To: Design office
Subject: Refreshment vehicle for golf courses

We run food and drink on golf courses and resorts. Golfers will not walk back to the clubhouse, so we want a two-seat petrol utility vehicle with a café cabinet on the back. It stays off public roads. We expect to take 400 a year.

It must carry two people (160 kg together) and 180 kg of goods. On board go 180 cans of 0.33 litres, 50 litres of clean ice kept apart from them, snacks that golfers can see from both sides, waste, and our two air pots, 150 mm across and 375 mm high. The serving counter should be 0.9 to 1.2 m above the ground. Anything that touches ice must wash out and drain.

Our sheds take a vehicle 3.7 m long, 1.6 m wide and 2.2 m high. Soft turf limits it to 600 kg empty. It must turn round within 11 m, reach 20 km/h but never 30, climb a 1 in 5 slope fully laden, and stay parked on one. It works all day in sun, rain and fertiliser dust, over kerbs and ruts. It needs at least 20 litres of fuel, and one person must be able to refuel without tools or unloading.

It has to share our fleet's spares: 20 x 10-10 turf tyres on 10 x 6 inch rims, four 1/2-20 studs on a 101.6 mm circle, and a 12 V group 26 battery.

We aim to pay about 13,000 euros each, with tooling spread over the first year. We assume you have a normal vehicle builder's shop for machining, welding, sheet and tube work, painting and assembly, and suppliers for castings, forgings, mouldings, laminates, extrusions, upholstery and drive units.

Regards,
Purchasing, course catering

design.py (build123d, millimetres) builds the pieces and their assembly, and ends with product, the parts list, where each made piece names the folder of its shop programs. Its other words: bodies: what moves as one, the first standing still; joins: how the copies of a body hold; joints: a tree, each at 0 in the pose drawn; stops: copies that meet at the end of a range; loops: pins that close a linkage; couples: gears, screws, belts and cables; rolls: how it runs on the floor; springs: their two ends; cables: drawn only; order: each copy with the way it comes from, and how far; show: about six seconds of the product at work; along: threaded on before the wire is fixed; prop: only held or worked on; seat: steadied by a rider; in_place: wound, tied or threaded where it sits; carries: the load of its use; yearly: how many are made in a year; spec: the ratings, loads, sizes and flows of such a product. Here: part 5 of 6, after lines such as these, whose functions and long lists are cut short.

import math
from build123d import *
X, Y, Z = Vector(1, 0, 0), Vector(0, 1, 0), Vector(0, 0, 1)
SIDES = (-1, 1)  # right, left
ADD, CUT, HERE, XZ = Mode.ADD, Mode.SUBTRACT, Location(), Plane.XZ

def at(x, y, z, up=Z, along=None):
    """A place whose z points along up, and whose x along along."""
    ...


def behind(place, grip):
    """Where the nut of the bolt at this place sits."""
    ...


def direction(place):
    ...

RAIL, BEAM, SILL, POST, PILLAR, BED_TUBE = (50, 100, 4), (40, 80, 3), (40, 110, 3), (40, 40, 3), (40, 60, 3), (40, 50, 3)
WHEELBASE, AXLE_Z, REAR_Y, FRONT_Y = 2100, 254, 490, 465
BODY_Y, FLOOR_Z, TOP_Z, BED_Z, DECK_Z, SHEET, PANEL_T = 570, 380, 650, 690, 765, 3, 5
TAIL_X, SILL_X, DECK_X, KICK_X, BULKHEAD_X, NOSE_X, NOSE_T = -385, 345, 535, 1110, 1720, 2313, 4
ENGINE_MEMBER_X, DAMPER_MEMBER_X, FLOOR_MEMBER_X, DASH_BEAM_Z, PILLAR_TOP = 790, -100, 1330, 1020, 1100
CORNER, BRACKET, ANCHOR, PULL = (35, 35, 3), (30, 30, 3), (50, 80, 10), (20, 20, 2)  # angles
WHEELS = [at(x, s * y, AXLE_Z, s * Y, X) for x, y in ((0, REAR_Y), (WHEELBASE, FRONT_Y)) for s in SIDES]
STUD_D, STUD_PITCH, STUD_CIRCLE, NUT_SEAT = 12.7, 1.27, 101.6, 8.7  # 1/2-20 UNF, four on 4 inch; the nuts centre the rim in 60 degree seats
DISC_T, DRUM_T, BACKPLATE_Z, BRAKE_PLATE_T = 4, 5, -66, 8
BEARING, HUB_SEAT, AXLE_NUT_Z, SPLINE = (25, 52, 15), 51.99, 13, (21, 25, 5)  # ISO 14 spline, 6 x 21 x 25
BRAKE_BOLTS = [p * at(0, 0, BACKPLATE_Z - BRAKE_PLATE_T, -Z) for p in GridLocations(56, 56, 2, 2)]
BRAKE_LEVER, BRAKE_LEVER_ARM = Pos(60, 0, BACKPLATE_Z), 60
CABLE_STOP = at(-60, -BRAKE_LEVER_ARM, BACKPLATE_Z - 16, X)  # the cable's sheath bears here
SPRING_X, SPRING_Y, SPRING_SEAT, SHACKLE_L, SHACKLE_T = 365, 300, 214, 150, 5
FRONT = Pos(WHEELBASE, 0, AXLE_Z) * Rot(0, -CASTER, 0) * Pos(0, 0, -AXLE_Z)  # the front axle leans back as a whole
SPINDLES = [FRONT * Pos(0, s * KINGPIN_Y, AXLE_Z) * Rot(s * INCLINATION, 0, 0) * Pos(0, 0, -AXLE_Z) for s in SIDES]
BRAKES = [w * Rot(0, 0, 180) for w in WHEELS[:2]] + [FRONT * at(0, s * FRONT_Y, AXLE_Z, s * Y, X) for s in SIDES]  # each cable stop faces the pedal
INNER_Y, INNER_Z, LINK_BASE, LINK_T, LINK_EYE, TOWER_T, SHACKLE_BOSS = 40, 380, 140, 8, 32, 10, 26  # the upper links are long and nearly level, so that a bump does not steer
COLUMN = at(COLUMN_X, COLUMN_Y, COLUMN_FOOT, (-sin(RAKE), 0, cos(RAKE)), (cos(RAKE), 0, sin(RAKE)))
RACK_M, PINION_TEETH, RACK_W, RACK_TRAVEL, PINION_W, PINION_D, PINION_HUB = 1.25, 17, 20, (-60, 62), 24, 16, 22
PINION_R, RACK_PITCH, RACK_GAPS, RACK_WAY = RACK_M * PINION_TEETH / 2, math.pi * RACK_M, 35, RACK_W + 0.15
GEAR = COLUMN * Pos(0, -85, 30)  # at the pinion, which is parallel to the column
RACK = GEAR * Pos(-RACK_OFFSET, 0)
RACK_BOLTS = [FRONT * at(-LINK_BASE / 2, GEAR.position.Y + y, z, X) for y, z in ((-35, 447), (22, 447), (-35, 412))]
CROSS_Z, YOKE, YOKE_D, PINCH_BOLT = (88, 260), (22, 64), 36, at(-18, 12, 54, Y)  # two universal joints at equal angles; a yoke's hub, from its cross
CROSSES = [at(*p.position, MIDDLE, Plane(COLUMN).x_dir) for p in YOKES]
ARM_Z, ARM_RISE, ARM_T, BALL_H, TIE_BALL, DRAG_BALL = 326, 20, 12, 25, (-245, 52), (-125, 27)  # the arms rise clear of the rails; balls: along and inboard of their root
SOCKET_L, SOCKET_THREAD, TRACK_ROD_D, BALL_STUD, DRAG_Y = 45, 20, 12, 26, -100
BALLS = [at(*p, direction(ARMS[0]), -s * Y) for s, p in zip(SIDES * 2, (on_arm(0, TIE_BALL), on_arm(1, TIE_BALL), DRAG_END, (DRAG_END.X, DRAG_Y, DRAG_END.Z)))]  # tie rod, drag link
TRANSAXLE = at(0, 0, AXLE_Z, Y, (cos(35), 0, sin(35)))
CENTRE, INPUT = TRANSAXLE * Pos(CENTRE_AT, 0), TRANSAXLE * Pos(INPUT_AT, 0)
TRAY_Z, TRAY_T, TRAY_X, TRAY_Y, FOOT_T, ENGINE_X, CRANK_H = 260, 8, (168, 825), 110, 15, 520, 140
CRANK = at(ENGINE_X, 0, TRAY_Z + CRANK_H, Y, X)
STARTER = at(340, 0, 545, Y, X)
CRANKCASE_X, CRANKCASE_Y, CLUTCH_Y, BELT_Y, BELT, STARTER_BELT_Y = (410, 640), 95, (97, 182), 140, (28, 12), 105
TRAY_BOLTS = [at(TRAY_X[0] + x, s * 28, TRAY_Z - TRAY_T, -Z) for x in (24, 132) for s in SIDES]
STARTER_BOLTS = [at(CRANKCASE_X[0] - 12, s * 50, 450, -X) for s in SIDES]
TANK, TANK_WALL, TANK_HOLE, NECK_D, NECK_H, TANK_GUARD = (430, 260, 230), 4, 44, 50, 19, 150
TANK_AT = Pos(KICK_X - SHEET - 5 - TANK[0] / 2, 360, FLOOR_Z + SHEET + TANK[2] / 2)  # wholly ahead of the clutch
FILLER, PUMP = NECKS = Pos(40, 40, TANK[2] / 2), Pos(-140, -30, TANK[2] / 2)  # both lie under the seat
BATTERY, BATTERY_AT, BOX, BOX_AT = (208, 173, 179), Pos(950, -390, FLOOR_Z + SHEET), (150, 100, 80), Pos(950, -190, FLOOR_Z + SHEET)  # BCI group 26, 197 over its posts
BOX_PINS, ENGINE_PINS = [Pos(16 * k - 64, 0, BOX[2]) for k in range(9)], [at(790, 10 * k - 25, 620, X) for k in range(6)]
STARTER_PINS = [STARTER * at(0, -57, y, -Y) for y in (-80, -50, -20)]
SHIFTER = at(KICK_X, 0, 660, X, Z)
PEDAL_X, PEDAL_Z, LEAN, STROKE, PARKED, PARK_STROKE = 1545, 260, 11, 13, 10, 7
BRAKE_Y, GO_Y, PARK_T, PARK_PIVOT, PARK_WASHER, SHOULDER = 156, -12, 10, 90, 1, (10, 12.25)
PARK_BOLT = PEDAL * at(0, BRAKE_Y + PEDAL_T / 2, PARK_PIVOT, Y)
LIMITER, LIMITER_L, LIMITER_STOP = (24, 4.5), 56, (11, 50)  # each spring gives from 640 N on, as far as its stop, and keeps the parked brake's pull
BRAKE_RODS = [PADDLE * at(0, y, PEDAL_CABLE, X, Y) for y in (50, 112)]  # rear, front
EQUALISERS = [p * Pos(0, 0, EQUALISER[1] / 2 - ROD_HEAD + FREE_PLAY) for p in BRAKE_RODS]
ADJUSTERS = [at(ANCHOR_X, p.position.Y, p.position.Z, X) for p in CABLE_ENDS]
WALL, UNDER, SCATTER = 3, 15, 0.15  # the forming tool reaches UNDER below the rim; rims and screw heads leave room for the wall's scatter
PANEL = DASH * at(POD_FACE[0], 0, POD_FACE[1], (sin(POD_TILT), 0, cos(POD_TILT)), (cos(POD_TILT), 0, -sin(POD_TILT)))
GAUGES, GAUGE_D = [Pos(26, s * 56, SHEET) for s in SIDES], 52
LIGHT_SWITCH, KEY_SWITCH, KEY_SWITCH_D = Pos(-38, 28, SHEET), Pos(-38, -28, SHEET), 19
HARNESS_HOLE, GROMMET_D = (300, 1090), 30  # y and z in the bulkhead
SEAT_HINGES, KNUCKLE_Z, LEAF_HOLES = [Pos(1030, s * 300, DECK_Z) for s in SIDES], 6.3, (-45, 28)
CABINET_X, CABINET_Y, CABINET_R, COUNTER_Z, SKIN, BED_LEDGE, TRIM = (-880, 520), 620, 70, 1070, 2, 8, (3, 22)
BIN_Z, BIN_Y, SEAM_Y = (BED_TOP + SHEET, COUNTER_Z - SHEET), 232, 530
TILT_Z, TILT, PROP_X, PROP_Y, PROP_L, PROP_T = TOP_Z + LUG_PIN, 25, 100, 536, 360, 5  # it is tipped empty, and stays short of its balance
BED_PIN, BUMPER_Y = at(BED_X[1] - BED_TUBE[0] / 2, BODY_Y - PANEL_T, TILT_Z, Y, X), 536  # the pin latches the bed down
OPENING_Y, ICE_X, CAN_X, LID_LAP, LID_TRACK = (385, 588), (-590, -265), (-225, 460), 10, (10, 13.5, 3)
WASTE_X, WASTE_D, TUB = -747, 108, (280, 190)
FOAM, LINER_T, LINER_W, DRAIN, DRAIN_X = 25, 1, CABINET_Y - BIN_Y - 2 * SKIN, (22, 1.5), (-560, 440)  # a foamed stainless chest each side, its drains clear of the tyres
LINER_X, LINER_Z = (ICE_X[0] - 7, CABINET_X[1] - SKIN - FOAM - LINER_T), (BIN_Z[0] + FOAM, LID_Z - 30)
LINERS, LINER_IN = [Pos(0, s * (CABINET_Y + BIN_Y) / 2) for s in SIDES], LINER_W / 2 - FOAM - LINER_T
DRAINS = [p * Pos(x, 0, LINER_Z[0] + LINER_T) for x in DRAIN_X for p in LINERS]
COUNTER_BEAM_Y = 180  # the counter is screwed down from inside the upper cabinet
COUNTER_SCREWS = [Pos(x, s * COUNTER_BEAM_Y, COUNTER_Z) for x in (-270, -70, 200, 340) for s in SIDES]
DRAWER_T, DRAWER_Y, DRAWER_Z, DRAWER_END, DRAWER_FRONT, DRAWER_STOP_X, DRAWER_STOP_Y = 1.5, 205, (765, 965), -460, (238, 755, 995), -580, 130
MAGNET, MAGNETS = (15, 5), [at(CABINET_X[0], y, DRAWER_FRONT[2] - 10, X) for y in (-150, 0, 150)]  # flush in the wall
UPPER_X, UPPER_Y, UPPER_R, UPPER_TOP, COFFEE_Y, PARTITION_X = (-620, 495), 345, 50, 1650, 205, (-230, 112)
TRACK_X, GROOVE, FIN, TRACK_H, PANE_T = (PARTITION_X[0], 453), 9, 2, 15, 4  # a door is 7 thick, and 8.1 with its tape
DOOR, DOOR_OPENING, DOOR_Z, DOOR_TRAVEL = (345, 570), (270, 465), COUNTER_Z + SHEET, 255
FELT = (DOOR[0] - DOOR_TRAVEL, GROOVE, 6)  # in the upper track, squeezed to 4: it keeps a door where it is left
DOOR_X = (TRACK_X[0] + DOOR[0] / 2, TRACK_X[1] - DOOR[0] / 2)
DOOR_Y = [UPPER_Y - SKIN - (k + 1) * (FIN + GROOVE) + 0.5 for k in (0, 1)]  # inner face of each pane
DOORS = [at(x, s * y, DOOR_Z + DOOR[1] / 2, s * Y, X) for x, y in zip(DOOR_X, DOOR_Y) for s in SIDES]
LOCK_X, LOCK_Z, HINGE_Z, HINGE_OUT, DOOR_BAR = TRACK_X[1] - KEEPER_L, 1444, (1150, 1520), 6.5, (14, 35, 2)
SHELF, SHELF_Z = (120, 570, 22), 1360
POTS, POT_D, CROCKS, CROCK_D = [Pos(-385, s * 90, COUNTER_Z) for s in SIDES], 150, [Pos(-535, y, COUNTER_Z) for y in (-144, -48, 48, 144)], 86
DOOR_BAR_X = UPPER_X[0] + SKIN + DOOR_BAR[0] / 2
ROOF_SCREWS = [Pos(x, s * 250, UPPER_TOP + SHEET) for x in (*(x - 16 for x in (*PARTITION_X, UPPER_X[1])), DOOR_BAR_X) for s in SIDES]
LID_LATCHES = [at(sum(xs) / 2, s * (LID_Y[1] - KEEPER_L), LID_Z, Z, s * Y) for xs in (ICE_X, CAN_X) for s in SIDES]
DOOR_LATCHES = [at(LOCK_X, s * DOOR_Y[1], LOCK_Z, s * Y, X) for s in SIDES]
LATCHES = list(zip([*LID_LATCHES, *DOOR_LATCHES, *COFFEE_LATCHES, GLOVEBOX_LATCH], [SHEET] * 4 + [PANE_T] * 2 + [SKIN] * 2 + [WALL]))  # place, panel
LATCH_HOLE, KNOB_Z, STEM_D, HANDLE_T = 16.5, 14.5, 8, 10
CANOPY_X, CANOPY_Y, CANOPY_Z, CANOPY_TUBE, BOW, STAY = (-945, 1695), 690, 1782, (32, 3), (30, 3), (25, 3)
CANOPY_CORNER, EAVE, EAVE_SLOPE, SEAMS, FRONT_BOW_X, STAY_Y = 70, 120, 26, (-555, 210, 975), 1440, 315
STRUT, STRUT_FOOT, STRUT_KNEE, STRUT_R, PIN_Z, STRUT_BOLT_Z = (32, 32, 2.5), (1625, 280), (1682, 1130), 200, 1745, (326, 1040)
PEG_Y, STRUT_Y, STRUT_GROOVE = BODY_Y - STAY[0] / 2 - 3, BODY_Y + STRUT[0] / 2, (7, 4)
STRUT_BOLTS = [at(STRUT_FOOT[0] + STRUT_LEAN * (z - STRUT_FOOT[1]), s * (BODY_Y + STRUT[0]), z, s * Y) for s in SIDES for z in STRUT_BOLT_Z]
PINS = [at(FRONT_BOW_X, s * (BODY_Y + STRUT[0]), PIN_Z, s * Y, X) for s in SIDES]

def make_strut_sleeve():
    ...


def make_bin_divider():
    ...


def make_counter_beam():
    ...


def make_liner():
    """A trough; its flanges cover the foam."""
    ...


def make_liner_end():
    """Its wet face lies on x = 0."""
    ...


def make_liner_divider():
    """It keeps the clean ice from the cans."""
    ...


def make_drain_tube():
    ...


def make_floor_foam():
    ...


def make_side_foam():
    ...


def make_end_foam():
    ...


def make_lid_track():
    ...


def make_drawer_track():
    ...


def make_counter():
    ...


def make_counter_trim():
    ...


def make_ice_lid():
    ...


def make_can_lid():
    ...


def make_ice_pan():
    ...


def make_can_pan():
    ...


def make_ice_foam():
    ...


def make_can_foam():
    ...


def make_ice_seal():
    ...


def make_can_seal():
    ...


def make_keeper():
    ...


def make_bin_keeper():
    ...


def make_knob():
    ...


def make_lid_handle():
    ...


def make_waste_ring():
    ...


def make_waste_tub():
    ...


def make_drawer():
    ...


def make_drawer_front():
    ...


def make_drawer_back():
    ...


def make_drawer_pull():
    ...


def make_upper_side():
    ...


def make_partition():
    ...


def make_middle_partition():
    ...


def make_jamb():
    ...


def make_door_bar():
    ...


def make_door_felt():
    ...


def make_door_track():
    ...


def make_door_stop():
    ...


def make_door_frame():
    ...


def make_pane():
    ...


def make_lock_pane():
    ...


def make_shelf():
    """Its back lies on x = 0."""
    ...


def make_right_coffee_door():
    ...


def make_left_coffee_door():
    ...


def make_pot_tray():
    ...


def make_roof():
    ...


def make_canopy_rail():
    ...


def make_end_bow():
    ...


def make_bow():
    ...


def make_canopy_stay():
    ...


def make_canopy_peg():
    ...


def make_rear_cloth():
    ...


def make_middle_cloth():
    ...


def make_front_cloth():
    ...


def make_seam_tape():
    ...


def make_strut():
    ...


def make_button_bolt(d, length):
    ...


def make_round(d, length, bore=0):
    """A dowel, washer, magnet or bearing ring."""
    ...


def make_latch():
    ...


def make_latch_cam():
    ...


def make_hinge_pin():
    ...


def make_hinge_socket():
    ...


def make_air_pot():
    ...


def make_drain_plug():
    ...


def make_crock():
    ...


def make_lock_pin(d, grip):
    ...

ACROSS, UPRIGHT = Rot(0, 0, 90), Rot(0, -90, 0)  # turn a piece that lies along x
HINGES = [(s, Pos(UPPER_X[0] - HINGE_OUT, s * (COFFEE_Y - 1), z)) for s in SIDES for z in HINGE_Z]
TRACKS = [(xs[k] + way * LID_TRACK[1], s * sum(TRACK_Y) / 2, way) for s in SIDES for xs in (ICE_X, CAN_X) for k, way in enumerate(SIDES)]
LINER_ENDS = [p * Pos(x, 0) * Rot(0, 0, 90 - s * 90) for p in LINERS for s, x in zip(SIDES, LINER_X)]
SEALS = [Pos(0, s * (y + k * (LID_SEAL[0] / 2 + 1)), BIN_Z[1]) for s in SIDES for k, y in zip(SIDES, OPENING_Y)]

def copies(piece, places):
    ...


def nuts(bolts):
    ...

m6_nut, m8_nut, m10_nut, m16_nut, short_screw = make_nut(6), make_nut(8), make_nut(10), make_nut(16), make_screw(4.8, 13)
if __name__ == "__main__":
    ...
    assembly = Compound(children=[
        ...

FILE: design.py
        *copies(make_bin_divider(), [p * Pos(LINER_X[0] - LINER_T - FOAM, 0) for p in LINERS]),  # Bin divider
        *copies(make_counter_beam(), [Pos(0, s * COUNTER_BEAM_Y, BIN_Z[1] - POST[1] / 2) for s in SIDES]),  # Counter beam
        *copies(make_floor_foam(), LINERS),  # Floor foam
        *copies(make_side_foam(), [p * Pos(0, s * (LINER_W - FOAM) / 2) for p in LINERS for s in SIDES]),  # Side foam
        *copies(make_end_foam(), LINER_ENDS),  # End foam
        *copies(make_liner(), LINERS),  # Liner
        *copies(make_liner_end(), LINER_ENDS),  # Liner end

        *copies(make_liner_divider(), [p * Pos((ICE_X[1] + CAN_X[0]) / 2, 0) for p in LINERS]),  # Liner divider
        *copies(make_drain_tube(), DRAINS),  # Drain tube
        *copies(make_drain_plug(), DRAINS),  # Drain plug
        *copies(make_lid_track(), [Pos(x, y, BIN_Z[1] - LID_TRACK[0] / 2) * Rot(0, 0, way * 90) for x, y, way in TRACKS]),  # Lid track
        *copies(make_drawer_track(), [Pos((CABINET_X[0] + SKIN + DRAWER_END) / 2, s * BIN_Y, DRAWER_Z[1]) * Rot(0, 0, 90 + s * 90) for s in SIDES]),  # Drawer track
        HERE * make_counter(),  # Counter-1
        *copies(short_screw, COUNTER_SCREWS),  # Counter screw
        *copies(make_ice_seal(), SEALS),  # Ice seal
        *copies(make_can_seal(), SEALS),  # Can seal
        Pos(0, 0, COUNTER_Z - TRIM[1] / 2) * make_counter_trim(),  # Counter trim-1
        *copies(make_ice_lid(), LID_LATCHES[:2]),  # Ice lid
        *copies(make_can_lid(), LID_LATCHES[2:]),  # Can lid
        *copies(make_ice_foam(), LID_LATCHES[:2]),  # Ice foam
        *copies(make_can_foam(), LID_LATCHES[2:]),  # Can foam
        *copies(make_ice_pan(), LID_LATCHES[:2]),  # Ice pan
        *copies(make_can_pan(), LID_LATCHES[2:]),  # Can pan
        *copies(make_bin_keeper(), LID_LATCHES),  # Bin keeper
        *copies(make_keeper(), DOOR_LATCHES),  # Keeper
        *copies(make_latch(), [p for p, _ in LATCHES]),  # Latch
        *copies(make_latch_cam(), [p for p, _ in LATCHES]),  # Latch cam
        *copies(m16_nut, [p * Pos(0, 0, t) for p, t in LATCHES]),  # Latch nut
        *copies(make_knob(), [p * Pos(0, 0, KNOB_Z) for p, _ in LATCHES[:2] + LATCHES[4:]]),  # Knob
        *copies(make_lid_handle(), [p * Pos(0, 0, KNOB_Z) for p in LID_LATCHES[2:]]),  # Lid handle
        Pos(WASTE_X, 0, COUNTER_Z) * make_waste_ring(),  # Waste ring-1
        at(-712, 0, DRAWER_Z[0] + DRAWER_T + TUB[1] + SCATTER, -Z, X) * make_waste_tub(),  # Waste tub-1
        HERE * make_drawer(),  # Drawer-1
        HERE * make_drawer_front(),  # Drawer front-1
        HERE * make_drawer_back(),  # Drawer back-1
        at(CABINET_X[0] - DRAWER_T - PULL[0], DRAWER_Y, DRAWER_Z[1], -Y, -Z) * make_drawer_pull(),  # Drawer pull-1
        Pos(DRAWER_STOP_X, DRAWER_STOP_Y, DRAWER_Z[0] + DRAWER_T) * short_screw,  # Drawer stop-1
        *copies(make_round(*MAGNET), MAGNETS),  # Drawer magnet

        *copies(make_upper_side(), [at(0, 0, (COUNTER_Z + UPPER_TOP) / 2, -s * Z, X) for s in SIDES]),  # Upper side
        *copies(make_partition(), [Pos(x, 0) for x in (PARTITION_X[0], UPPER_X[1])]),  # Partition
        Pos(PARTITION_X[1], 0) * make_middle_partition(),  # Middle partition-1
        *copies(make_jamb(), [Pos(TRACK_X[1] + POST[0] / 2, s * (UPPER_Y - SKIN - POST[0] / 2)) * UPRIGHT for s in SIDES]),  # Jamb
        *copies(make_door_bar(), [at(DOOR_BAR_X, 0, z - s * DOOR_BAR[1] / 2, s * Z, Y) for s, z in zip(SIDES, (COUNTER_Z, UPPER_TOP))]),  # Door bar
        *copies(make_door_track(), [at(0, s * (UPPER_Y - SKIN - GROOVE - 1.5 * FIN), z, up, X) for z, up in ((COUNTER_Z, Z), (UPPER_TOP, -Z)) for s in SIDES]),  # Door track
        *copies(make_door_stop(), [Pos(TRACK_X[0] + DOOR[0] + DOOR_TRAVEL, s * (UPPER_Y - SKIN - FIN - GROOVE / 2), DOOR_Z) for s in SIDES]),  # Door stop
        *copies(make_door_felt(), [Pos(x - k * DOOR_TRAVEL / 2, s * (y - 0.5 + GROOVE / 2), UPPER_TOP - SHEET - FELT[2] / 2) for k, x, y in zip(SIDES, DOOR_X, DOOR_Y) for s in SIDES]),  # Door felt
        *copies(make_door_frame(), DOORS),  # Door frame
        *copies(make_pane(), [p * Pos(0, 0, PANE_T / 2) for p in DOORS[:2]]),  # Pane
        *copies(make_lock_pane(), [at(*(p * Pos(0, 0, PANE_T / 2)).position, -Y, X) for p in DOORS[2:]]),  # Lock pane
        *copies(make_shelf(), [Pos(x - SKIN, 0, SHELF_Z) for x in (PARTITION_X[1], UPPER_X[1])] + [Pos(PARTITION_X[0], 0, SHELF_Z + 120) * Rot(0, 0, 180)]),  # Shelf
        HERE * make_right_coffee_door(),  # Right coffee door-1
        HERE * make_left_coffee_door(),  # Left coffee door-1
        *copies(make_hinge_pin(), [p * Rot(0, 0, s * 45) for s, p in HINGES]),  # Hinge pin
        *copies(make_hinge_socket(), [p * Rot(0, 0, -s * 45) for s, p in HINGES]),  # Hinge socket
        HERE * make_pot_tray(),  # Pot tray-1
        *copies(make_air_pot(), POTS),  # Air pot
        *copies(make_crock(), CROCKS),  # Crock
        HERE * make_roof(),  # Roof-1
        *copies(short_screw, ROOF_SCREWS),  # Roof screw

        *copies(make_canopy_rail(), [at(0, s * CANOPY_Y, CANOPY_Z, X) for s in SIDES]),  # Canopy rail
        *copies(make_end_bow(), [Pos(x, 0) * Rot(0, 0, 90 + s * 90) for s, x in zip(SIDES, CANOPY_X)]),  # End bow
        *copies(make_bow(), [Pos(x, 0) for x in (*SEAMS, FRONT_BOW_X)]),  # Bow
        *copies(make_canopy_stay(), [Pos(x, s * STAY_Y) * Rot(0, 0, 90 - s * 90) for x in SEAMS[:2] for s in SIDES]),  # Canopy stay
        *copies(make_canopy_peg(), [Pos(FRONT_BOW_X, s * PEG_Y) * Rot(0, 0, 90 - s * 90) for s in SIDES]),  # Canopy peg
        Pos(CANOPY_X[0], 0) * make_rear_cloth(),  # Rear cloth-1
        *copies(make_middle_cloth(), [Pos(x, 0) for x in SEAMS[:2]]),  # Middle cloth
        Pos(CANOPY_X[1], 0) * Rot(0, 0, 180) * make_front_cloth(),  # Front cloth-1
        *copies(make_seam_tape(), [Pos(x - 10, 0) for x in SEAMS]),  # Seam tape
        *copies(make_strut(), [Pos(0, s * STRUT_Y) for s in SIDES]),  # Strut
        *copies(make_strut_sleeve(), STRUT_BOLTS),  # Strut sleeve
        *copies(make_button_bolt(8, 85), STRUT_BOLTS),  # Strut bolt
        *copies(m8_nut, [behind(p, STRUT[0] + SILL[0]) for p in STRUT_BOLTS]),  # Strut nut
        *copies(make_lock_pin(8, 60), PINS),  # Canopy pin
    ])


def N(text):
    """'Rim 1 2, Lug 3-5, Dash' gives Rim-1, Rim-2, Lug-3, Lug-4, Lug-5, Dash-1."""
    names = []
    for words in map(str.split, text.split(",")):
        piece, runs = " ".join(w for w in words if not w[0].isdigit()), [w.split("-") for w in words if w[0].isdigit()] or [["1"]]
        names += [f"{piece}-{k}" for run in runs for k in range(int(run[0]), int(run[-1]) + 1)]
    return names


def made(text, material, finish):
    return {name: {"folder": name.lower().replace(" ", "_"), "material": material, "finish": finish} for name in text.split(", ")}


def standard(size, text, **more):
    return {name: {"bought": size, **more} for name in text.split(", ")}


def unit(title, name, material, finish, grams, *threads):
    return {name: {"bought": title, "material": material, "finish": finish, "grams": grams, **({"threads": list(threads)} if threads else {})}}


def thread(d, pitch, place, z0, z1, male=False):
    return {"male": male, "d": d, "pitch": pitch, "from": (place * Pos(0, 0, z0)).position, "to": (place * Pos(0, 0, z1)).position}


def joined(how, these, those):
    return [[a, b, how] for a in N(these) for b in N(those)]


def paired(how, these, those):
    """The first of these to the first of those, and so on round."""
    these = N(these)
    return [[these[k % len(these)], b, how] for k, b in enumerate(N(those))]


def ball_joint(hand):
    title = f"ball joint M12 {hand.lower()} hand with M10 stud"
    return {
        **unit(title, f"{hand} ball socket", STEEL, "zinc steel", 120, thread(TRACK_ROD_D, 1.75, at(SOCKET_L, 0, 0, -X), 0, SOCKET_THREAD + 4)),
        **unit(title, f"{hand} ball stud", "alloy steel 42CrMo4", "zinc steel", 50, thread(10, 1.5, HERE, -BALL_H - BALL_STUD, -BALL_H, True)),
        **unit(f"thin nut M12 {hand.lower()} hand", f"{hand} jam nut", STEEL, "zinc steel", 9, thread(TRACK_ROD_D, 1.75, HERE, 0, TRACK_ROD_D / 2)),
    }


def hinge(name, on, place, *ends, **more):
    return {"name": name, "type": "hinge", "on": on, "moves": name, "at": place.position, "axis": direction(place), **({"range": list(ends)} if ends else {}), **more}


def slide(name, on, place, way, *ends, **more):
    return {**hinge(name, on, place, *ends, **more), "type": "slide", "axis": way}


def stop(joint, value, text):
    return {"joint": joint, "at": value, "between": N(text)}


def together(text, way=Z, travel=150, **more):
    return [{"put": N(text), "from": way, "travel": travel, **more}]


def put(text, way=Z, travel=150):
    """One step for each copy."""
    return [{"put": [name], "from": way, "travel": travel} for name in N(text)]


def sided(text, travel=150):
    """Right and left in turn, each from its own side."""
    return [{"put": [name], "from": SIDES[k % 2] * Y, "travel": travel} for k, name in enumerate(N(text))]


def driven(piece, places, first=1, travel=40):
    """Each copy along its own axis."""
    return [{"put": [f"{piece}-{first + k}"], "from": direction(p), "travel": travel} for k, p in enumerate(places)]


def bolted(name, bolts, first=1, travel=105):
    return driven(f"{name} bolt", [p for p, _ in bolts], first, travel) + driven(f"{name} nut", nuts(bolts), first, min(travel, 30))


def group(name, steps, **how):
    return [{"group": name, "steps": steps}, {"put": [f"@{name}"], **(how if "path" in how else {"from": how.get("way", Z), "travel": how.get("travel", 300)})}]


def latch_steps(k, **more):
    place = LATCHES[k - 1][0]
    grip = {3: "Lid handle 1", 4: "Lid handle 2"}.get(k, f"Knob {k if k < 3 else k - 2}")
    return together(f"Latch {k}, Latch cam {k}", -direction(place), **more) + put(f"Latch nut {k}, {grip}", direction(place))


def knuckle_steps(k):
    out, up, ahead = SIDES[k - 1] * Y, direction(SPINDLES[k - 1]), Plane(FRONT).x_dir
    weldment = put(f"Spindle boss {k}") + put(f"Stub axle {k}, Brake plate {k}", out) + put(f"Steering arm {k}", -X) + put(f"Grease nipple {k}", ahead)
    pivot = put(f"Kingpin bush {2 * k - 1}", -up) + put(f"Kingpin bush {2 * k}, Kingpin {k}, Clevis {2 * k}, Kingpin nut {2 * k}", up) + put(f"Clevis {2 * k - 1}, Kingpin nut {2 * k - 1}", -up)
    return group(f"knuckle {k}", weldment + pivot, way=SIDES[k - 1] * up.cross(ahead))


def wheel_steps(k):
    out, four, j = direction(WHEELS[k - 1]), f"{4 * k - 3}-{4 * k}", k - 2
    hub_steps = put(f"Rear hub {k}" if k < 3 else f"Front hub {j}") + put(f"Wheel stud {four}", -out)
    if k > 2:
        hub_steps += together(f"Inner ring {2 * j - 1}, Outer ring {2 * j - 1}", -out) + put(f"Bearing spacer {j}", out) + together(f"Inner ring {2 * j}, Outer ring {2 * j}", out)
    brake = together(f"Brake {k}, Brake lever {k}", out) + put(f"Brake bolt {four}", -out, 30 if k < 3 else 100)
    return brake + group(f"hub {k}", hub_steps, way=out) + put(f"Axle nut {k}, Hub cap {k}, Brake drum {k}", out) + together(f"Tyre {k}, Rim {k}", out) + put(f"Wheel nut {four}", out)


def link_steps(name, k):
    ends = [step for s, hand in zip(SIDES, ("Right", "Left")) for text in (f"{hand} jam nut {k}", f"{hand} ball socket {k}, {hand} ball stud {k}") for step in together(text, s * Y)]
    return group(name, put(name) + ends, path=[(45, 28)[k - 1] * direction(BALLS[0]), *([-30 * X, 1000 * Y], [-250 * Y, 600 * Z])[k - 1]])


def upper_link_steps(k):
    eyes, way = f"{3 * k - 2}-{3 * k}", Plane(FRONT).x_dir
    bushes = put(f"Link bush {3 * k - 2}", -way) + put(f"Link bush {3 * k - 1} {3 * k}", way)
    return group(f"link {k}", put(f"Upper link {k}, Link eye {eyes}") + bushes + put(f"Link spacer {k}", direction(FRONT)), way=direction(FRONT))


def brake_rod_steps(k):
    ahead = direction(BRAKE_RODS[k - 1])
    return group(f"rod {k}", put(f"Brake rod {k}, Equaliser {k}, Rod nut {2 * k - 1}", ahead), way=-ahead) + put(f"Limiter stop {k}, Limiter spring {k}, Rod washer {k}, Rod nut {2 * k}", ahead)


def cable(d, finish, *points):
    """Each point is a place on the frame, or (body, place); the cable leaves the first along its z, and meets the last against it."""
    points = [p if isinstance(p, tuple) else ("frame", p) for p in points]
    return {"d": d, "finish": f"{finish} rubber", "through": [[body, p.position, direction(p) * (-1 if k == len(points) - 1 else 1)] for k, (body, p) in enumerate(points)]}

def brake_route(k):
    """From the adjuster to the stop on the backplate, and on to the lever."""
    s, y = SIDES[k % 2], ADJUSTERS[k].position.Y
    rear = [at(FLOOR_MEMBER_X, y, 305, (-2, 0, -1)), at(1100, s * 150, 185, -X), at(330, s * 345, 190, -X), at(190, s * 350, (BRAKES[k] * CABLE_STOP).position.Z, -X)]  # inboard of the tyre as far as the rim
    front = [at(FLOOR_MEMBER_X - 10, y, 255, -Z), at(1450, s * 140, 170, X), at(1850, s * 200, 180, X)]
    return [*(rear if k < 2 else front), (WHEEL_ON[k], BRAKES[k] * CABLE_STOP), (f"brake lever {k + 1}", BRAKES[k] * BRAKE_LEVER * at(0, -BRAKE_LEVER_ARM, -16, -X))]


def tag(place, depth, pitch, s):
    return PANEL * place * at(s * pitch / 2, 0, -depth - 6, -Z)


TUBE_AL, SHEET_AL, PROFILE_AL, STEEL, STRONG_STEEL = "aluminium 6061-T6", "aluminium 5052-H32", "aluminium 6063-T6", "mild steel S235", "structural steel S355"
TRANSAXLE_UNIT, ENGINE_UNIT, STARTER_UNIT = "transaxle 10.8:1 with reverse and differential", "petrol engine 404 cm3 10 kW with injection, pump relay, air cleaner and muffler", "starter-generator 12 V 700 W"
WHEEL_UNIT, BRAKE_UNIT, LATCH_UNIT, HINGE_UNIT = "wheel 10x6 with tyre 20x10-10", "self-adjusting mechanical drum brake 160 mm", "quarter-turn cam latch M16", "weld-on bullet hinge 68 mm"
SEAT_UNIT, SHIFTER_UNIT, KEY_UNIT, STEERING_UNIT = "flap hinge 60 x 3", "direction shifter with detent, switch and cable", "key switch 12 V 10 A", "steering wheel 360 mm with steel hub and cover"
RACK_UNIT, JOINTED_UNIT, SNUBBER_UNIT = "sealed golf-car steering rack with sprung yoke and bellows", "sliding steering shaft with two universal joints", "two-piece engine mount 50 mm with sleeve and washer"
LIDS, DISPLAY = ["right ice lid", "left ice lid", "right can lid", "left can lid"], ["right rear door", "left rear door", "right front door", "left front door"]
LATCHED = [*LIDS, *DISPLAY[2:], "right coffee door", "left coffee door", "glovebox"]
WHEEL_ON = ["frame", "frame", "right spindle", "left spindle"]
PLUS, MINUS = (BATTERY_AT * Pos(s * 75, 55, BATTERY[2] + 18) for s in SIDES)
B_BATTERY, B_STARTER, B_FIELD, B_EARTH, B_FUSED, B_KEY, B_RUN, B_GEAR, B_LIGHTS = (BOX_AT * p * Pos(0, 0, 14) for p in BOX_PINS)  # terminals of the box
E_PLUS, E_EARTH, E_OIL, E_FAULT, E_RUN, E_PUMP = (p * Pos(0, 0, 10) for p in ENGINE_PINS)  # of the engine
S_PLUS, S_FIELD, S_EARTH = (p * Pos(0, 0, 15) for p in STARTER_PINS)  # of the starter
P_PLUS, P_OUTLET, P_EARTH, P_SENDER = (TANK_AT * PUMP * p * Pos(0, 0, NECK_H + 17) for p in PolarLocations(11, 4))  # of the pump
OVER_ENGINE = at(880, 60, 640, -Y)
LOOM = [at(1000, 60, 330, (1, 0, -1)), at(1150, -70, 215, X), at(1700, -70, 215, X), at(1790, 100, 600), at(BULKHEAD_X, *HARNESS_HOLE, -X)]
KEY_IN, KEY_OUT = (tag(KEY_SWITCH, 32, 10, s) for s in SIDES)
EARTH = tag(GAUGES[1], 35, 16, 1)

product = {
    "name": "Petrol utility vehicle with cafe cabinet",
    "yearly": 400,
    "pieces": {
        **made("Main rail, Spring member, Engine member, Cross member, Outrigger, Sill, Side post, Top rail, Top member, Spring post, Damper post, Pillar, Dash beam, Hanger, Lug, Corner post, Bracket, Spring anchor, Link plate, Rack plate, Column tube, Prop track, Waste ring", TUBE_AL, "aluminium"),
        **made("Floor member, Seat beam, Hinge beam, Beam end, Shackle boss, Rail sleeve, Spring sleeve, Damper sleeve, Snubber sleeve, Sill sleeve, Strut sleeve", TUBE_AL, "aluminium"),
        **made("Quarter panel, Kick panel, Seat deck, Floor, Bulkhead, Column gusset, Nose plate, Battery tray, Tank tray, Ice lid, Can lid, Ice pan, Can pan, Door frame, Roof", SHEET_AL, "aluminium"),
        **made("Right side panel, Left side panel, Toe strip, Counter trim, Strut, Canopy rail, End bow, Bow, Canopy stay, Canopy peg", PROFILE_AL, "aluminium"),
        **made("Bed side, Bed end, Bed member, Counter beam, Jamb, Door bar, Keeper", TUBE_AL, "white paint"),
        **made("Lid track, Drawer track, Door track", PROFILE_AL, "white paint"),
        **made("Bed floor, Cabinet side, Cabinet rear, Cabinet front, Bin wall, Bin divider, Counter, Upper side, Partition, Middle partition, Shelf, Right coffee door, Left coffee door, Pot tray", SHEET_AL, "white paint"),
        **made("Pedal plate", SHEET_AL, "dark grey paint"),
        **made("Knob, Lid handle", TUBE_AL, "dark grey aluminium"),
        **made("Drawer, Drawer front, Drawer back, Drawer pull", STEEL, "white paint"),
        **made("Back frame, Back bar, Hip restraint, Back tab, Pedal hub, Go tread, Brake tread, Park tread", STEEL, "dark grey paint"),
        **made("Upper link, Link eye, Spindle boss, Stub axle, Brake plate, Steering arm, Engine tray, Pedal arm, Cable paddle, Park lever", STRONG_STEEL, "dark grey paint"),
        **made("Shackle, Clevis, Equaliser", STRONG_STEEL, "zinc steel"),
        **made("Spring plate, Prop rod, Steering shaft, Tank strap, Battery strap, Bearing spacer, Link spacer, Glovebox hinge", STEEL, "zinc steel"),
        **made("U bolt, Kingpin, Front hub, Rear hub, Tie rod, Drag link, Pedal shaft", "steel C45", "zinc steel"),
        **made("Ratchet", "steel C45", "blackened steel"),
        **made("Kingpin bush", "phosphor bronze", "bronze"),
        **made("Column bush", "acetal (POM)", "black plastic"),
        **made("Pedal spring, Park spring, Limiter spring", "spring steel", "steel"),
        **made("Cowl", "ASA", "white plastic"),
        **made("Right rear fender, Left rear fender, Right front fender, Left front fender, Rear skirt, Front bumper, Dash, Glovebox bin, Dash pocket, Side pocket, Glovebox door, Cup holder", "ASA", "grey plastic"),
        **made("Instrument panel", "ASA", "dark grey plastic"),
        **made("Fuel tank", "HDPE", "black plastic"),
        **made("Waste tub", "HDPE", "white plastic"),
        **made("Liner, Liner end, Liner divider, Drain tube, Bin keeper, Tailpipe, Pipe stay", "stainless steel 304", "steel"),
        **made("Floor foam, Side foam, End foam, Ice foam, Can foam, Strap pad", "foam", "grey foam"),  # closed-cell
        **made("Pane, Lock pane", "acrylic", "clear"),
        **made("Floor mat, Go pad, Brake pad, Bed bumper, Door stop, Seat strip", "rubber EPDM", "dark grey rubber"),
        **made("Door felt, Ice seal, Can seal", "felt", "grey fabric"),
        **made("Cushion board, Backrest board", "plywood", "white paint"),
        **made("Cushion foam, Backrest foam", "foam", "grey foam"),
        **made("Cushion cover, Backrest cover, Rear cloth, Middle cloth, Front cloth, Seam tape", "fabric", "white fabric"),
        **made("Column post", TUBE_AL, "aluminium"),
        **standard("ISO7040 M10", "U bolt nut, Spring nut, Long nut, Link nut, Stay nut, Clamp nut, Damper nut, Ball nut, Engine nut, Snubber nut, Pivot nut"),
        **standard("ISO7040 M8", "Rod nut, Ratchet nut, Strut nut"),
        **standard("ISO7040 M6", "Hinge nut"),
        **standard("ISO7040 M12", "Kingpin nut"),
        **standard("ISO7040 M20", "Axle nut"),
        **standard("ISO4035 M8", "Park nut"),
        **standard("ISO4035 M10", "Adjuster nut"),
        **standard("ISO4035 M16", "Lamp nut, Latch nut"),
        **standard("ISO4017 M8x25", "Brake bolt, Pinch bolt"),  # here and below, what goes into a tapped hole goes in with thread locker
        **{name: {"bought": f"ISO4017 {size}"} for name, size in {"Spring bolt": "M10x80", "Long bolt": "M10x100", "Damper bolt": "M10x50", "Engine bolt": "M10x40", "Drive bolt": "M10x25", "Pivot bolt": "M10x30", "Stay bolt": "M10x30", "Rack bolt": "M10x25", "Clamp bolt": "M10x90", "Link bolt": "M10x180", "Snubber bolt": "M10x170", "Ratchet bolt": "M8x80", "Brake rod": "M8x100"}.items()},
        **standard("ISO7380 M8x85", "Strut bolt"),
        **standard("TAPPING 4.8x13", "Bay screw, Body screw, Dash screw, Deck screw, Floor screw, Counter screw, Roof screw, Drawer stop"),
        **standard("ISO7380 M6x12", "Seat screw"),
        **standard("ISO7380 M6x16", "Hinge bolt"),
        **standard("TAPPING 3.5x9.5", "Bush screw"),
        **standard("ISO7380 M5x16", "Fender bolt, Dash bolt"),
        **standard("ISO7040 M5", "Fender nut, Dash nut"),
        **standard("BEARING 6205", "Inner ring, Outer ring"),
        **standard("MAGNET 15x5", "Drawer magnet"),
        **standard("SWITCH rocker", "Light switch"),
        **unit(WHEEL_UNIT, "Tyre", "rubber", "dark grey rubber", 6000),
        **unit(WHEEL_UNIT, "Rim", STEEL, "white paint", 3200),
        **unit("wheel stud 1/2-20", "Wheel stud", STEEL, "zinc steel", 45, thread(STUD_D, STUD_PITCH, HERE, 22, 0, True)),
        **unit("wheel nut 1/2-20 with 60 degree cone", "Wheel nut", STEEL, "zinc steel", 25, thread(STUD_D, STUD_PITCH, HERE, -3, 13)),
        **unit("rubber dust cap 52 mm", "Hub cap", "rubber NBR", "grey rubber", 30),
        **unit(BRAKE_UNIT, "Brake", STEEL, "zinc steel", 1400, *(thread(8, 1.25, p, -BRAKE_PLATE_T, -24) for p in BRAKE_BOLTS)),
        **unit(BRAKE_UNIT, "Brake drum", "cast iron", "dark grey paint", 1900),
        **unit(BRAKE_UNIT, "Brake lever", STEEL, "zinc steel", 120),
        **unit("leaf spring 730 x 50, 750 lb", "Rear spring", "spring steel", "black paint", 4300),
        **unit("transverse leaf spring 706 x 50", "Front spring", "spring steel", "black paint", 4000),
        **unit("hydraulic damper 260 mm, 30 in to its bump rubber and 22 out", "Damper", STEEL, "black paint", 700),
        **ball_joint("Right"),
        **ball_joint("Left"),
        **unit(RACK_UNIT, "Rack housing", "aluminium A380", "aluminium", 650, *(thread(10, 1.5, GEAR.inverse() * p, -TOWER_T, -TOWER_T - 18) for p in RACK_BOLTS)),
        **unit(RACK_UNIT, "Rack", "alloy steel 42CrMo4", "steel", 1100),
        **unit(RACK_UNIT, "Pinion", "alloy steel 42CrMo4", "steel", 220),
        **unit(RACK_UNIT, "Bellows", "rubber CR", "black rubber", 50),
        **unit(JOINTED_UNIT, "Yoke", STEEL, "zinc steel", 220, thread(8, 1.25, PINCH_BOLT, -13, -24)),
        **unit(JOINTED_UNIT, "Cross", "alloy steel 42CrMo4", "steel", 40),
        **unit(JOINTED_UNIT, "Middle shaft", STEEL, "zinc steel", 500),
        **unit(STEERING_UNIT, "Steering wheel", "PA6-GF30", "dark grey plastic", 1200),
        **unit(STEERING_UNIT, "Wheel cover", "ASA", "grey plastic", 80),
        **unit(TRANSAXLE_UNIT, "Transaxle", STEEL, "dark grey paint", 19000, *(thread(10, 1.5, p, -TRAY_T, -28) for p in TRAY_BOLTS)),
        **unit(TRANSAXLE_UNIT, "Axle shaft", "alloy steel 42CrMo4", "steel", 9300, *(thread(20, 2.5, HERE, s * (REAR_Y + AXLE_NUT_Z + 27), s * (REAR_Y + AXLE_NUT_Z - 1), True) for s in SIDES)),
        **unit(TRANSAXLE_UNIT, "Centre shaft", "alloy steel 42CrMo4", "steel", 2900),
        **unit(TRANSAXLE_UNIT, "Input shaft", "alloy steel 42CrMo4", "steel", 900, thread(10, 1.5, HERE, CLUTCH_Y[1] - 1, CLUTCH_Y[1] - 26)),
        **unit(ENGINE_UNIT, "Engine", "aluminium A380", "aluminium", 34000, *(thread(10, 1.5, p, -12, -34) for p in STARTER_BOLTS)),
        **unit(ENGINE_UNIT, "Crankshaft", "alloy steel 42CrMo4", "steel", 3500, thread(10, 1.5, HERE, CLUTCH_Y[1] - 1, CLUTCH_Y[1] - 26)),
        **unit(STARTER_UNIT, "Starter", STEEL, "black paint", 4500),
        **unit(STARTER_UNIT, "Starter rotor", STEEL, "steel", 3000),
        **unit("centrifugal drive clutch 7.3 inch", "Drive clutch", "aluminium A380", "aluminium", 3200),
        **unit("driven clutch 9 inch", "Driven clutch", "aluminium A380", "aluminium", 3000),
        **unit("variable-speed V-belt 28 mm", "Drive belt", "rubber", "black rubber", 450),
        **unit("V-belt 10 mm", "Starter belt", "rubber", "black rubber", 70),
        **unit(SNUBBER_UNIT, "Snubber", STEEL, "black rubber", 130),
        **unit(SNUBBER_UNIT, "Snubber cushion", STEEL, "black rubber", 120),
        **unit("exhaust band clamp 30 mm", "Pipe clamp", STEEL, "zinc steel", 60),
        **unit("spin-weld tank neck M50 x 3", "Tank neck", "HDPE", "black plastic", 20, thread(NECK_D, 3, HERE, NECK_H, 3, True)),
        **unit("ratchet fuel cap M50 x 3 with NBR gasket and rollover vent", "Fuel cap", "PA6", "black plastic", 50, thread(NECK_D, 3, HERE, 5, NECK_H)),
        **unit("lock ring M50 x 3", "Pump ring", "PA6", "black plastic", 25, thread(NECK_D, 3, HERE, 5, NECK_H + 3)),
        **unit("in-tank fuel pump 12 V 30 W with regulator, sender, filter and FKM O-ring", "Fuel pump", "acetal (POM)", "white plastic", 350),
        **unit("battery 12 V group 26", "Battery", "PP", "black plastic", 12500),
        **unit("starter solenoid box 12 V with regulator, pedal switches, reverse buzzer and 10 A fuses", "Electrical box", "PP", "black plastic", 900),
        **unit(SHIFTER_UNIT, "Shifter", "PA6-GF30", "black plastic", 200),
        **unit(SHIFTER_UNIT, "Shifter handle", "PA6-GF30", "black plastic", 90),
        **unit("headlamp 4.5 inch 12 V 25 W", "Headlamp", "PC", "chrome", 300, thread(16, 2, HERE, -16, 0, True)),
        **unit("gauge 52 mm 12 V, one for fuel and one for hours", "Gauge", "ABS", "white plastic", 70, thread(GAUGE_D, 2, HERE, -35, 0, True)),
        **unit("indicator lamp 12 V", "Indicator", "PC", "grey plastic", 5),
        **unit(KEY_UNIT, "Key switch", "zinc", "chrome", 50, thread(KEY_SWITCH_D, 1, HERE, -32, 0, True)),
        **unit(KEY_UNIT, "Key", "zinc", "black plastic", 12),
        **unit(LATCH_UNIT, "Latch", "zinc", "chrome", 35, thread(16, 2, HERE, 14, 0, True)),
        **unit(LATCH_UNIT, "Latch cam", "stainless steel 304", "steel", 25),
        **unit(HINGE_UNIT, "Hinge pin", TUBE_AL, "white paint", 10),
        **unit(HINGE_UNIT, "Hinge socket", TUBE_AL, "white paint", 8),
        **unit("air pot 2.2 litres", "Air pot", "stainless steel 304", "steel", 1600),
        **unit("crock 0.7 litres", "Crock", "PP", "white plastic", 80),
        **unit("drain stopper 19 mm", "Drain plug", "silicone", "white rubber", 8),
        **unit("ball-lock pin 8 x 60", "Canopy pin", "stainless steel 304", "steel", 40),
        **unit("spring pin 4 x 12", "Glovebox pin", "spring steel", "steel", 1),
        **unit("spring pin 4 x 24", "Shaft pin", "spring steel", "steel", 2),
        **unit("spring pin 8 x 50", "Frame pin", "spring steel", "steel", 12),
        **unit("spring pin 8 x 36", "Column pin", "spring steel", "steel", 9),
        **unit("shoulder screw ISO 7379 10 x 12, M8", "Park bolt", "alloy steel 42CrMo4", "blackened steel", 22, thread(8, 1.25, HERE, -13, 0, True)),
        **unit("shim ring DIN 988 10 x 16 x 1", "Park washer", STEEL, "steel", 1),
        **unit("wide washer ISO 7093 M8", "Rod washer", STEEL, "zinc steel", 6),
        **unit("round coupling nut M8, 11 x 50", "Limiter stop", STEEL, "zinc steel", 20, thread(8, 1.25, HERE, 0, LIMITER_STOP[1])),
        **unit("bonded rubber bush 10 x 18 x 44/50", "Eye bush", STEEL, "zinc steel", 45),
        **unit("bonded rubber bush 10 x 25 x 44/50", "Link bush", STEEL, "zinc steel", 60),
        **unit("split flanged bush 16 x 18 x 17", "Pedal bush", "PA6", "white plastic", 2),
        **unit("cable adjuster M10 x 40", "Adjuster", STEEL, "zinc steel", 14, thread(10, 1.5, HERE, -26, 14, True)),
        **unit("grease nipple M6", "Grease nipple", STEEL, "zinc steel", 3, thread(6, 1, HERE, -6, 0, True)),
        **unit("grommet 30 x 3", "Grommet", "rubber EPDM", "black rubber", 4),
        **unit(SEAT_UNIT, "Fixed leaf", STEEL, "zinc steel", 85),
        **unit(SEAT_UNIT, "Seat leaf", STEEL, "zinc steel", 95),
        **unit("ball-lock pin 10 x 20", "Bed pin", "stainless steel 304", "steel", 35),
        **unit("four-prong T-nut M6", "T nut", STEEL, "zinc steel", 4, thread(6, 1, HERE, -10.5, 0)),
        **unit("ring nut M52 x 2", "Gauge nut", "PA6", "black plastic", 8, thread(GAUGE_D, 2, HERE, 0, 8)),
        **unit("ring nut M19 x 1", "Switch nut", "zinc", "chrome", 8, thread(KEY_SWITCH_D, 1, HERE, 0, 4)),
        **unit("tube plug 60 x 40", "Pillar plug", "HDPE", "grey plastic", 12),
    },
    "bodies": {
        "frame": [],
        "rear wheels": N("Axle shaft, Rear hub 1 2, Axle nut 1 2, Hub cap 1 2, Brake drum 1 2, Tyre 1 2, Rim 1 2, Wheel stud 1-8, Wheel nut 1-8"),
        "centre shaft": N("Centre shaft"),
        "input": N("Input shaft, Driven clutch, Drive bolt 8"),
        "crank": N("Crankshaft, Drive clutch, Drive bolt 7"),
        "starter": N("Starter rotor"),
        "right spindle": N("Spindle boss 1, Kingpin bush 1 2, Stub axle 1, Brake plate 1, Steering arm 1, Brake 3, Brake bolt 9-12, Inner ring 1 2, Bearing spacer 1, Axle nut 3, Grease nipple 1, Right ball stud 1 2, Ball nut 1 3"),
        "left spindle": N("Spindle boss 2, Kingpin bush 3 4, Stub axle 2, Brake plate 2, Steering arm 2, Brake 4, Brake bolt 13-16, Inner ring 3 4, Bearing spacer 2, Axle nut 4, Grease nipple 2, Left ball stud 1, Ball nut 2"),
        "right wheel": N("Front hub 1, Outer ring 1 2, Hub cap 3, Brake drum 3, Tyre 3, Rim 3, Wheel stud 9-12, Wheel nut 9-12"),
        "left wheel": N("Front hub 2, Outer ring 3 4, Hub cap 4, Brake drum 4, Tyre 4, Rim 4, Wheel stud 13-16, Wheel nut 13-16"),
        "steering": N("Steering wheel, Wheel cover, Steering shaft, Column pin 1 2, Yoke 2, Pinch bolt 2"),
        "upper cross": N("Cross 2"),
        "middle shaft": N("Middle shaft"),
        "lower cross": N("Cross 1"),
        "pinion": N("Pinion, Yoke 1, Pinch bolt 1"),
        "rack": N("Rack, Left ball stud 2, Ball nut 4"),
        "drag link": N("Drag link, Right ball socket 2, Left ball socket 2, Right jam nut 2, Left jam nut 2"),
        "tie rod": N("Tie rod, Right ball socket 1, Left ball socket 1, Right jam nut 1, Left jam nut 1"),
        "accelerator": N("Pedal hub 1, Pedal bush 1 2, Pedal arm 1, Go tread, Go pad"),
        "brake": N("Pedal hub 2, Pedal bush 3 4, Cable paddle, Pedal arm 2, Brake tread, Brake pad, Park bolt, Park washer, Park nut"),
        **{f"brake rod {k}": N(f"Brake rod {k}, Limiter stop {k}, Rod washer {k}, Rod nut {2 * k - 1} {2 * k}") for k in (1, 2)},
        **{f"equaliser {k}": N(f"Equaliser {k}") for k in (1, 2)},
        "park": N("Park lever, Park tread"),
        **{f"brake lever {k}": N(f"Brake lever {k}") for k in (1, 2, 3, 4)},
        "shifter": N("Shifter handle"),
        "key": N("Key"),
        "seat": N("Cushion board, Cushion foam, Cushion cover, Seat leaf 1 2, Seat screw 1-4, T nut 1-4"),
        "bed pin": N("Bed pin"),
        "bed": N(
            "Bed side 1 2, Bed end 1 2, Bed member 1 2, Lug 5-7 9, Pivot bolt 3, Pivot nut 3, Bed floor, Cabinet side 1 2, Cabinet rear, Cabinet front, Bin wall 1 2, Bin divider 1 2, Lid track 1-8, Drawer track 1 2, Counter, Counter trim,"
            "Counter beam 1 2, Counter screw 1-8, Floor foam 1 2, Side foam 1-4, End foam 1-4, Liner 1 2, Liner end 1-4, Liner divider 1 2, Drain tube 1-4, Drain plug 1-4, Bin keeper 1-4, Ice seal 1-4, Can seal 1-4,"
            "Keeper 1 2, Waste ring, Drawer magnet 1-3, Upper side 1 2, Partition 1 2, Middle partition, Jamb 1 2, Door bar 1 2, Door track 1-4, Door stop 1 2, Door felt 1-4, Shelf 1-3, Hinge pin 1-4, Pot tray, Air pot 1 2, Crock 1-4, Roof, Roof screw 1-8,"
            "Canopy rail 1 2, End bow 1 2, Bow 1-4, Canopy stay 1-4, Canopy peg 1 2, Rear cloth, Middle cloth 1 2, Front cloth, Seam tape 1-3"
        ),
        "prop": N("Prop rod, Pivot bolt 4, Pivot nut 4"),
        "right pin": N("Canopy pin 1"),
        "left pin": N("Canopy pin 2"),
        **{name: N(f"{panel}, Latch {k}, Latch nut {k}") for k, (name, panel) in enumerate(zip(LATCHED, [
            *(f"{kind} lid {k}, {kind} foam {k}, {kind} pan {k}" for kind in ("Ice", "Can") for k in (1, 2)), "Door frame 3, Lock pane 1", "Door frame 4, Lock pane 2", "Right coffee door, Hinge socket 1 2", "Left coffee door, Hinge socket 3 4", "Glovebox door, Glovebox pin 1 2"]), 1)},
        **{f"{name} latch": [f"Latch cam-{k}", grip] for k, (name, grip) in enumerate(zip(LATCHED, N("Knob 1 2, Lid handle 1 2, Knob 3-7")), 1)},
        **{name: N(f"Door frame {k}, Pane {k}") for k, name in enumerate(DISPLAY[:2], 1)},
        "drawer": N("Drawer, Drawer front, Drawer back, Drawer pull, Drawer stop, Waste tub"),
    },
    "joins": [  # welds are MIG on tubes and TIG on sheet, unbroken in the liners
        *joined("weld", "Main rail 1 2", "Spring member, Engine member, Cross member 1 2, Nose plate, Spring anchor, Link plate, Rack plate"),
        *paired("weld", "Main rail 1 2", "Outrigger 1 2, Damper post 1 2"),
        *joined("weld", "Sill 1 2", "Engine member, Cross member 1 2, Floor member, Floor"),
        *joined("weld", "Floor", "Cross member 1 2, Floor member"),
        *joined("weld", "Main rail 2", "Rail sleeve 1 2"),
        *paired("weld", "Upper link 1 1 1 2 2 2", "Link eye 1-6"),
        *paired("weld", "Sill 1 2", "Outrigger 1 2, Side post 1-4, Pillar 1 2, Right side panel, Left side panel"),
        *paired("weld", "Top rail 1 2", "Side post 1-4, Right side panel, Left side panel, Quarter panel 1 2, Bracket 3-6"),
        *joined("weld", "Top member 1 2", "Top rail 1 2"),
        *joined("weld", "Top member 1", "Spring post 1 2, Lug 3 4"),
        *joined("weld", "Top member 2", "Lug 1 2"),
        *paired("weld", "Outrigger 1 2", "Hanger 1 2"),
        *paired("weld", "Spring member 1 1 1 1, Engine member, Spring post 1 2, Damper post 1 2, Sill 1, Pillar 1, Sill 2, Pillar 2, Strut 1 1 2 2", "Spring sleeve 1-4, Snubber sleeve, Shackle boss 1 2, Damper sleeve 1 2, Sill sleeve 1-4, Strut sleeve 1-4"),
        *joined("weld", "Kick panel", "Cross member 1, Corner post 1 2"),
        *joined("weld", "Bulkhead", "Cross member 2, Pillar 1 2, Dash beam, Bracket 1 2, Column gusset, Column tube, Toe strip"),
        *joined("weld", "Column post", "Main rail 2, Bulkhead, Column tube"),
        *joined("weld", "Battery tray", "Engine member, Cross member 1, Bracket 7 8"),
        *joined("weld", "Tank tray", "Engine member, Cross member 1"),
        *joined("weld", "Tailpipe", "Pipe stay"),
        *paired("weld", "Top rail 2 2, Column gusset, Bed end 2, Pedal hub 2", "Prop track, Lug 8, Column tube, Lug 9, Cable paddle"),
        *joined("weld", "Seat deck", "Seat beam, Hinge beam, Beam end 1 2"),
        *joined("weld", "Seat beam", "Beam end 1 2"),
        *joined("weld", "Fuel tank", "Tank neck 1 2"),
        *paired("weld", "Spindle boss 1 2", "Stub axle 1 2, Steering arm 1 2"),
        *paired("weld", "Stub axle 1 2", "Brake plate 1 2"),
        *paired("weld", "Pedal arm 1 2", "Pedal hub 1 2, Go tread, Brake tread"),
        *joined("weld", "Park lever", "Park tread"),
        *joined("weld", "Back frame", "Back bar, Hip restraint 1 2, Back tab 1 2"),
        *joined("weld", "Back bar", "Back tab 3 4"),
        *joined("weld", "Bed side 1 2", "Bed end 1 2, Bed member 1 2, Bed floor"),
        *joined("weld", "Bed member 1", "Lug 5 6"),
        *joined("weld", "Bed member 2", "Lug 7"),
        *joined("weld", "Bed floor", "Cabinet side 1 2, Cabinet rear, Cabinet front, Bin wall 1 2, Bin divider 1 2"),
        *joined("weld", "Cabinet side 1 2, Counter beam 1 2", "Cabinet rear, Cabinet front"),
        *paired("weld", "Cabinet side 1 2", "Bin divider 1 2"),
        *paired("weld", "Liner 1 2", "Liner end 1 3 2 4, Liner divider 1 2, Drain tube 1-4, Bin keeper 1-4"),
        *paired("weld", "Bin wall 1 2", "Bin divider 1 2, Drawer track 1 2"),
        *joined("weld", "Drawer", "Drawer front, Drawer back"),
        *joined("weld", "Drawer front", "Drawer pull"),
        *joined("weld", "Counter", "Lid track 1-8, Upper side 1 2, Partition 1 2, Middle partition, Door track 1 2, Door bar 1, Pot tray"),
        *joined("weld", "Upper side 1 2", "Partition 1 2, Door bar 2"),
        *paired("weld", "Upper side 1 2", "Jamb 1 2, Hinge pin 1 3 2 4"),
        *paired("weld", "Jamb 1 2", "Keeper 1 2"),
        *paired("weld", "Middle partition, Partition 2 1", "Shelf 1-3"),
        *paired("weld", "Right coffee door, Left coffee door", "Hinge socket 1 3 2 4"),
        *joined("weld", "Roof", "Door track 3 4, Canopy stay 1-4"),
        *joined("weld", "Canopy rail 1 2", "End bow 1 2, Bow 1-4"),
        *paired("weld", "Bow 1 1 2 2 4 4", "Canopy stay 1-4, Canopy peg 1 2"),
        *joined("glue", "Canopy rail 1 2", "Rear cloth, Middle cloth 1 2, Front cloth"),

        *paired("sew", "Seam tape 1 1 2 2 3 3", "Rear cloth, Middle cloth 1 1 2 2, Front cloth"),
        *joined("glue", "Counter trim", "Counter, Cabinet side 1 2, Cabinet rear"),  # polyurethane, which also seals
        *joined("glue", "Counter", "Ice seal 1-4, Can seal 1-4"),
        *joined("glue", "Bed floor", "Floor foam 1 2"),
        *paired("glue", "Liner 1 2", "Floor foam 1 2, Side foam 1 3 2 4"),
        *paired("glue", "Liner end 1-4", "End foam 1-4"),
        *paired("glue", "Ice foam 1 2, Can foam 1 2", "Ice lid 1 2, Can lid 1 2, Ice pan 1 2, Can pan 1 2"),
        *paired("press", "Drain tube 1-4", "Drain plug 1-4"),
        *paired("glue", "Counter, Cabinet rear 1 1 1, Go tread, Brake tread, Top rail 1 2, Door track 1 2", "Waste ring, Drawer magnet 1-3, Go pad, Brake pad, Bed bumper 1 2, Door stop 1 2"),
        *paired("glue", "Door track 3 4", "Door felt 1-4"),
        *joined("glue", "Seat deck", "Seat strip 1-3"),
        *paired("glue", "Tank strap 1 2, Battery strap", "Strap pad 1-3"),
        *joined("glue", "Dash", "Glovebox bin, Dash pocket 1 2, Side pocket"),
        *paired("glue", "Door frame 1-4", "Pane 1 2, Lock pane 1 2"),  # by foam tape, which lets the pane grow in the sun
        *paired("glue", "Cushion foam, Backrest foam", "Cushion board, Backrest board, Cushion cover, Backrest cover"),
        *paired("press", "Cushion board, Backrest board", "T nut 1 5 2 6 3 7 4 8"),  # by their prongs
        *paired("press", "Spindle boss 1 2", "Kingpin bush 1 3 2 4"),
        *joined("press", "Steering shaft", "Column pin 1 2"),
        *paired("clamp", "Yoke 1 2, Pipe clamp", "Pinion, Steering shaft, Tailpipe"),
        *paired("press", "Shackle boss 1 2, Link eye 1-6", "Eye bush 1 2, Link bush 1-6"),
        *joined("press", "Seat beam", "Frame pin 1 2"),
        *paired("press", "Rear hub 1 2, Front hub 1 2", "Hub cap 1-4, Wheel stud 1 5 9 13 2 6 10 14 3 7 11 15 4 8 12 16"),
        *paired("press", "Front hub 1 2", "Outer ring 1 3 2 4"),
        *paired("press", "Latch cam 1-9", "Knob 1 2, Lid handle 1 2, Knob 3-7"),  # on the knurled stem
        *paired("press", "Pedal shaft, Glovebox door", "Shaft pin 1, Glovebox pin 1, Shaft pin 2, Glovebox pin 2"),
        *paired("press", "Pillar 1 2", "Pillar plug 1 2"),
        *joined("press", "Instrument panel", "Indicator 1 2, Light switch"),  # they snap in by clips of their own
        *paired("rests", "Floor, Drawer", "Floor mat, Waste tub"),
        *joined("rests", "Counter", "Air pot 1 2, Crock 1-4"),
    ],
    "joints": [
        hinge("crank", "frame", CRANK),
        hinge("starter", "frame", STARTER),
        hinge("input", "frame", INPUT),
        hinge("centre shaft", "frame", CENTRE),
        hinge("rear wheels", "frame", TRANSAXLE),
        hinge("steering", "frame", COLUMN, *(-math.degrees(y / PINION_R) for y in RACK_TRAVEL[::-1])),
        hinge("upper cross", "steering", CROSSES[1] * at(0, 0, 0, X)),
        hinge("middle shaft", "upper cross", CROSSES[1] * at(0, 0, 0, Y)),
        hinge("lower cross", "middle shaft", CROSSES[0] * at(0, 0, 0, Y)),
        hinge("pinion", "frame", GEAR),
        slide("rack", "frame", RACK, Y, *RACK_TRAVEL),
        hinge("drag link", "rack", BALLS[3], type="ball"),
        hinge("right spindle", "frame", SPINDLES[0] * Pos(0, 0, AXLE_Z)),
        hinge("left spindle", "frame", SPINDLES[1] * Pos(0, 0, AXLE_Z)),
        hinge("tie rod", "right spindle", BALLS[0], type="ball"),
        hinge("right wheel", "right spindle", WHEELS[2] * Rot(180, 0, 0)),
        hinge("left wheel", "left spindle", WHEELS[3]),
        hinge("accelerator", "frame", at(PEDAL_X, GO_Y, PEDAL_Z, Y), 0, STROKE),
        hinge("brake", "frame", at(PEDAL_X, BRAKE_Y, PEDAL_Z, Y), 0, STROKE),
        hinge("park", "brake", PARK_BOLT, 0, PARK_STROKE, after={"brake": PARKED}),
        *[slide(f"brake rod {k}", "brake", p, -direction(p), 0, LIMITER_L - LIMITER_STOP[1]) for k, p in enumerate(BRAKE_RODS, 1)],
        *[hinge(f"equaliser {k}", f"brake rod {k}", p * at(0, 0, 0, Y), slack=True) for k, p in enumerate(EQUALISERS, 1)],
        *[hinge(f"brake lever {k + 1}", WHEEL_ON[k], w * BRAKE_LEVER) for k, w in enumerate(BRAKES)],
        hinge("shifter", "frame", SHIFTER, -35, 35, holds_by=N("Shifter, Shifter handle")),
        hinge("key", "frame", PANEL * KEY_SWITCH, 0, 45, holds_by=N("Key switch, Key")),
        *[slide(f"{side} pin", "frame", p, direction(p), 0, 70, loose=True) for side, p in zip(("right", "left"), PINS)],
        slide("bed pin", "frame", BED_PIN, Y, 0, 30, loose=True),
        hinge("bed", "frame", at(-SPRING_X, 0, TILT_Z, -Y), 0, TILT, after={"right pin": 70, "left pin": 70, "bed pin": 30}, holds_by="hand"),  # raised, the prop drops into its notch and holds it
        hinge("seat", "frame", SEAT_HINGES[0] * at(0, 0, KNUCKLE_Z, Y), 0, 97, holds_by="hand"),  # open, it leans past centre on the steering wheel
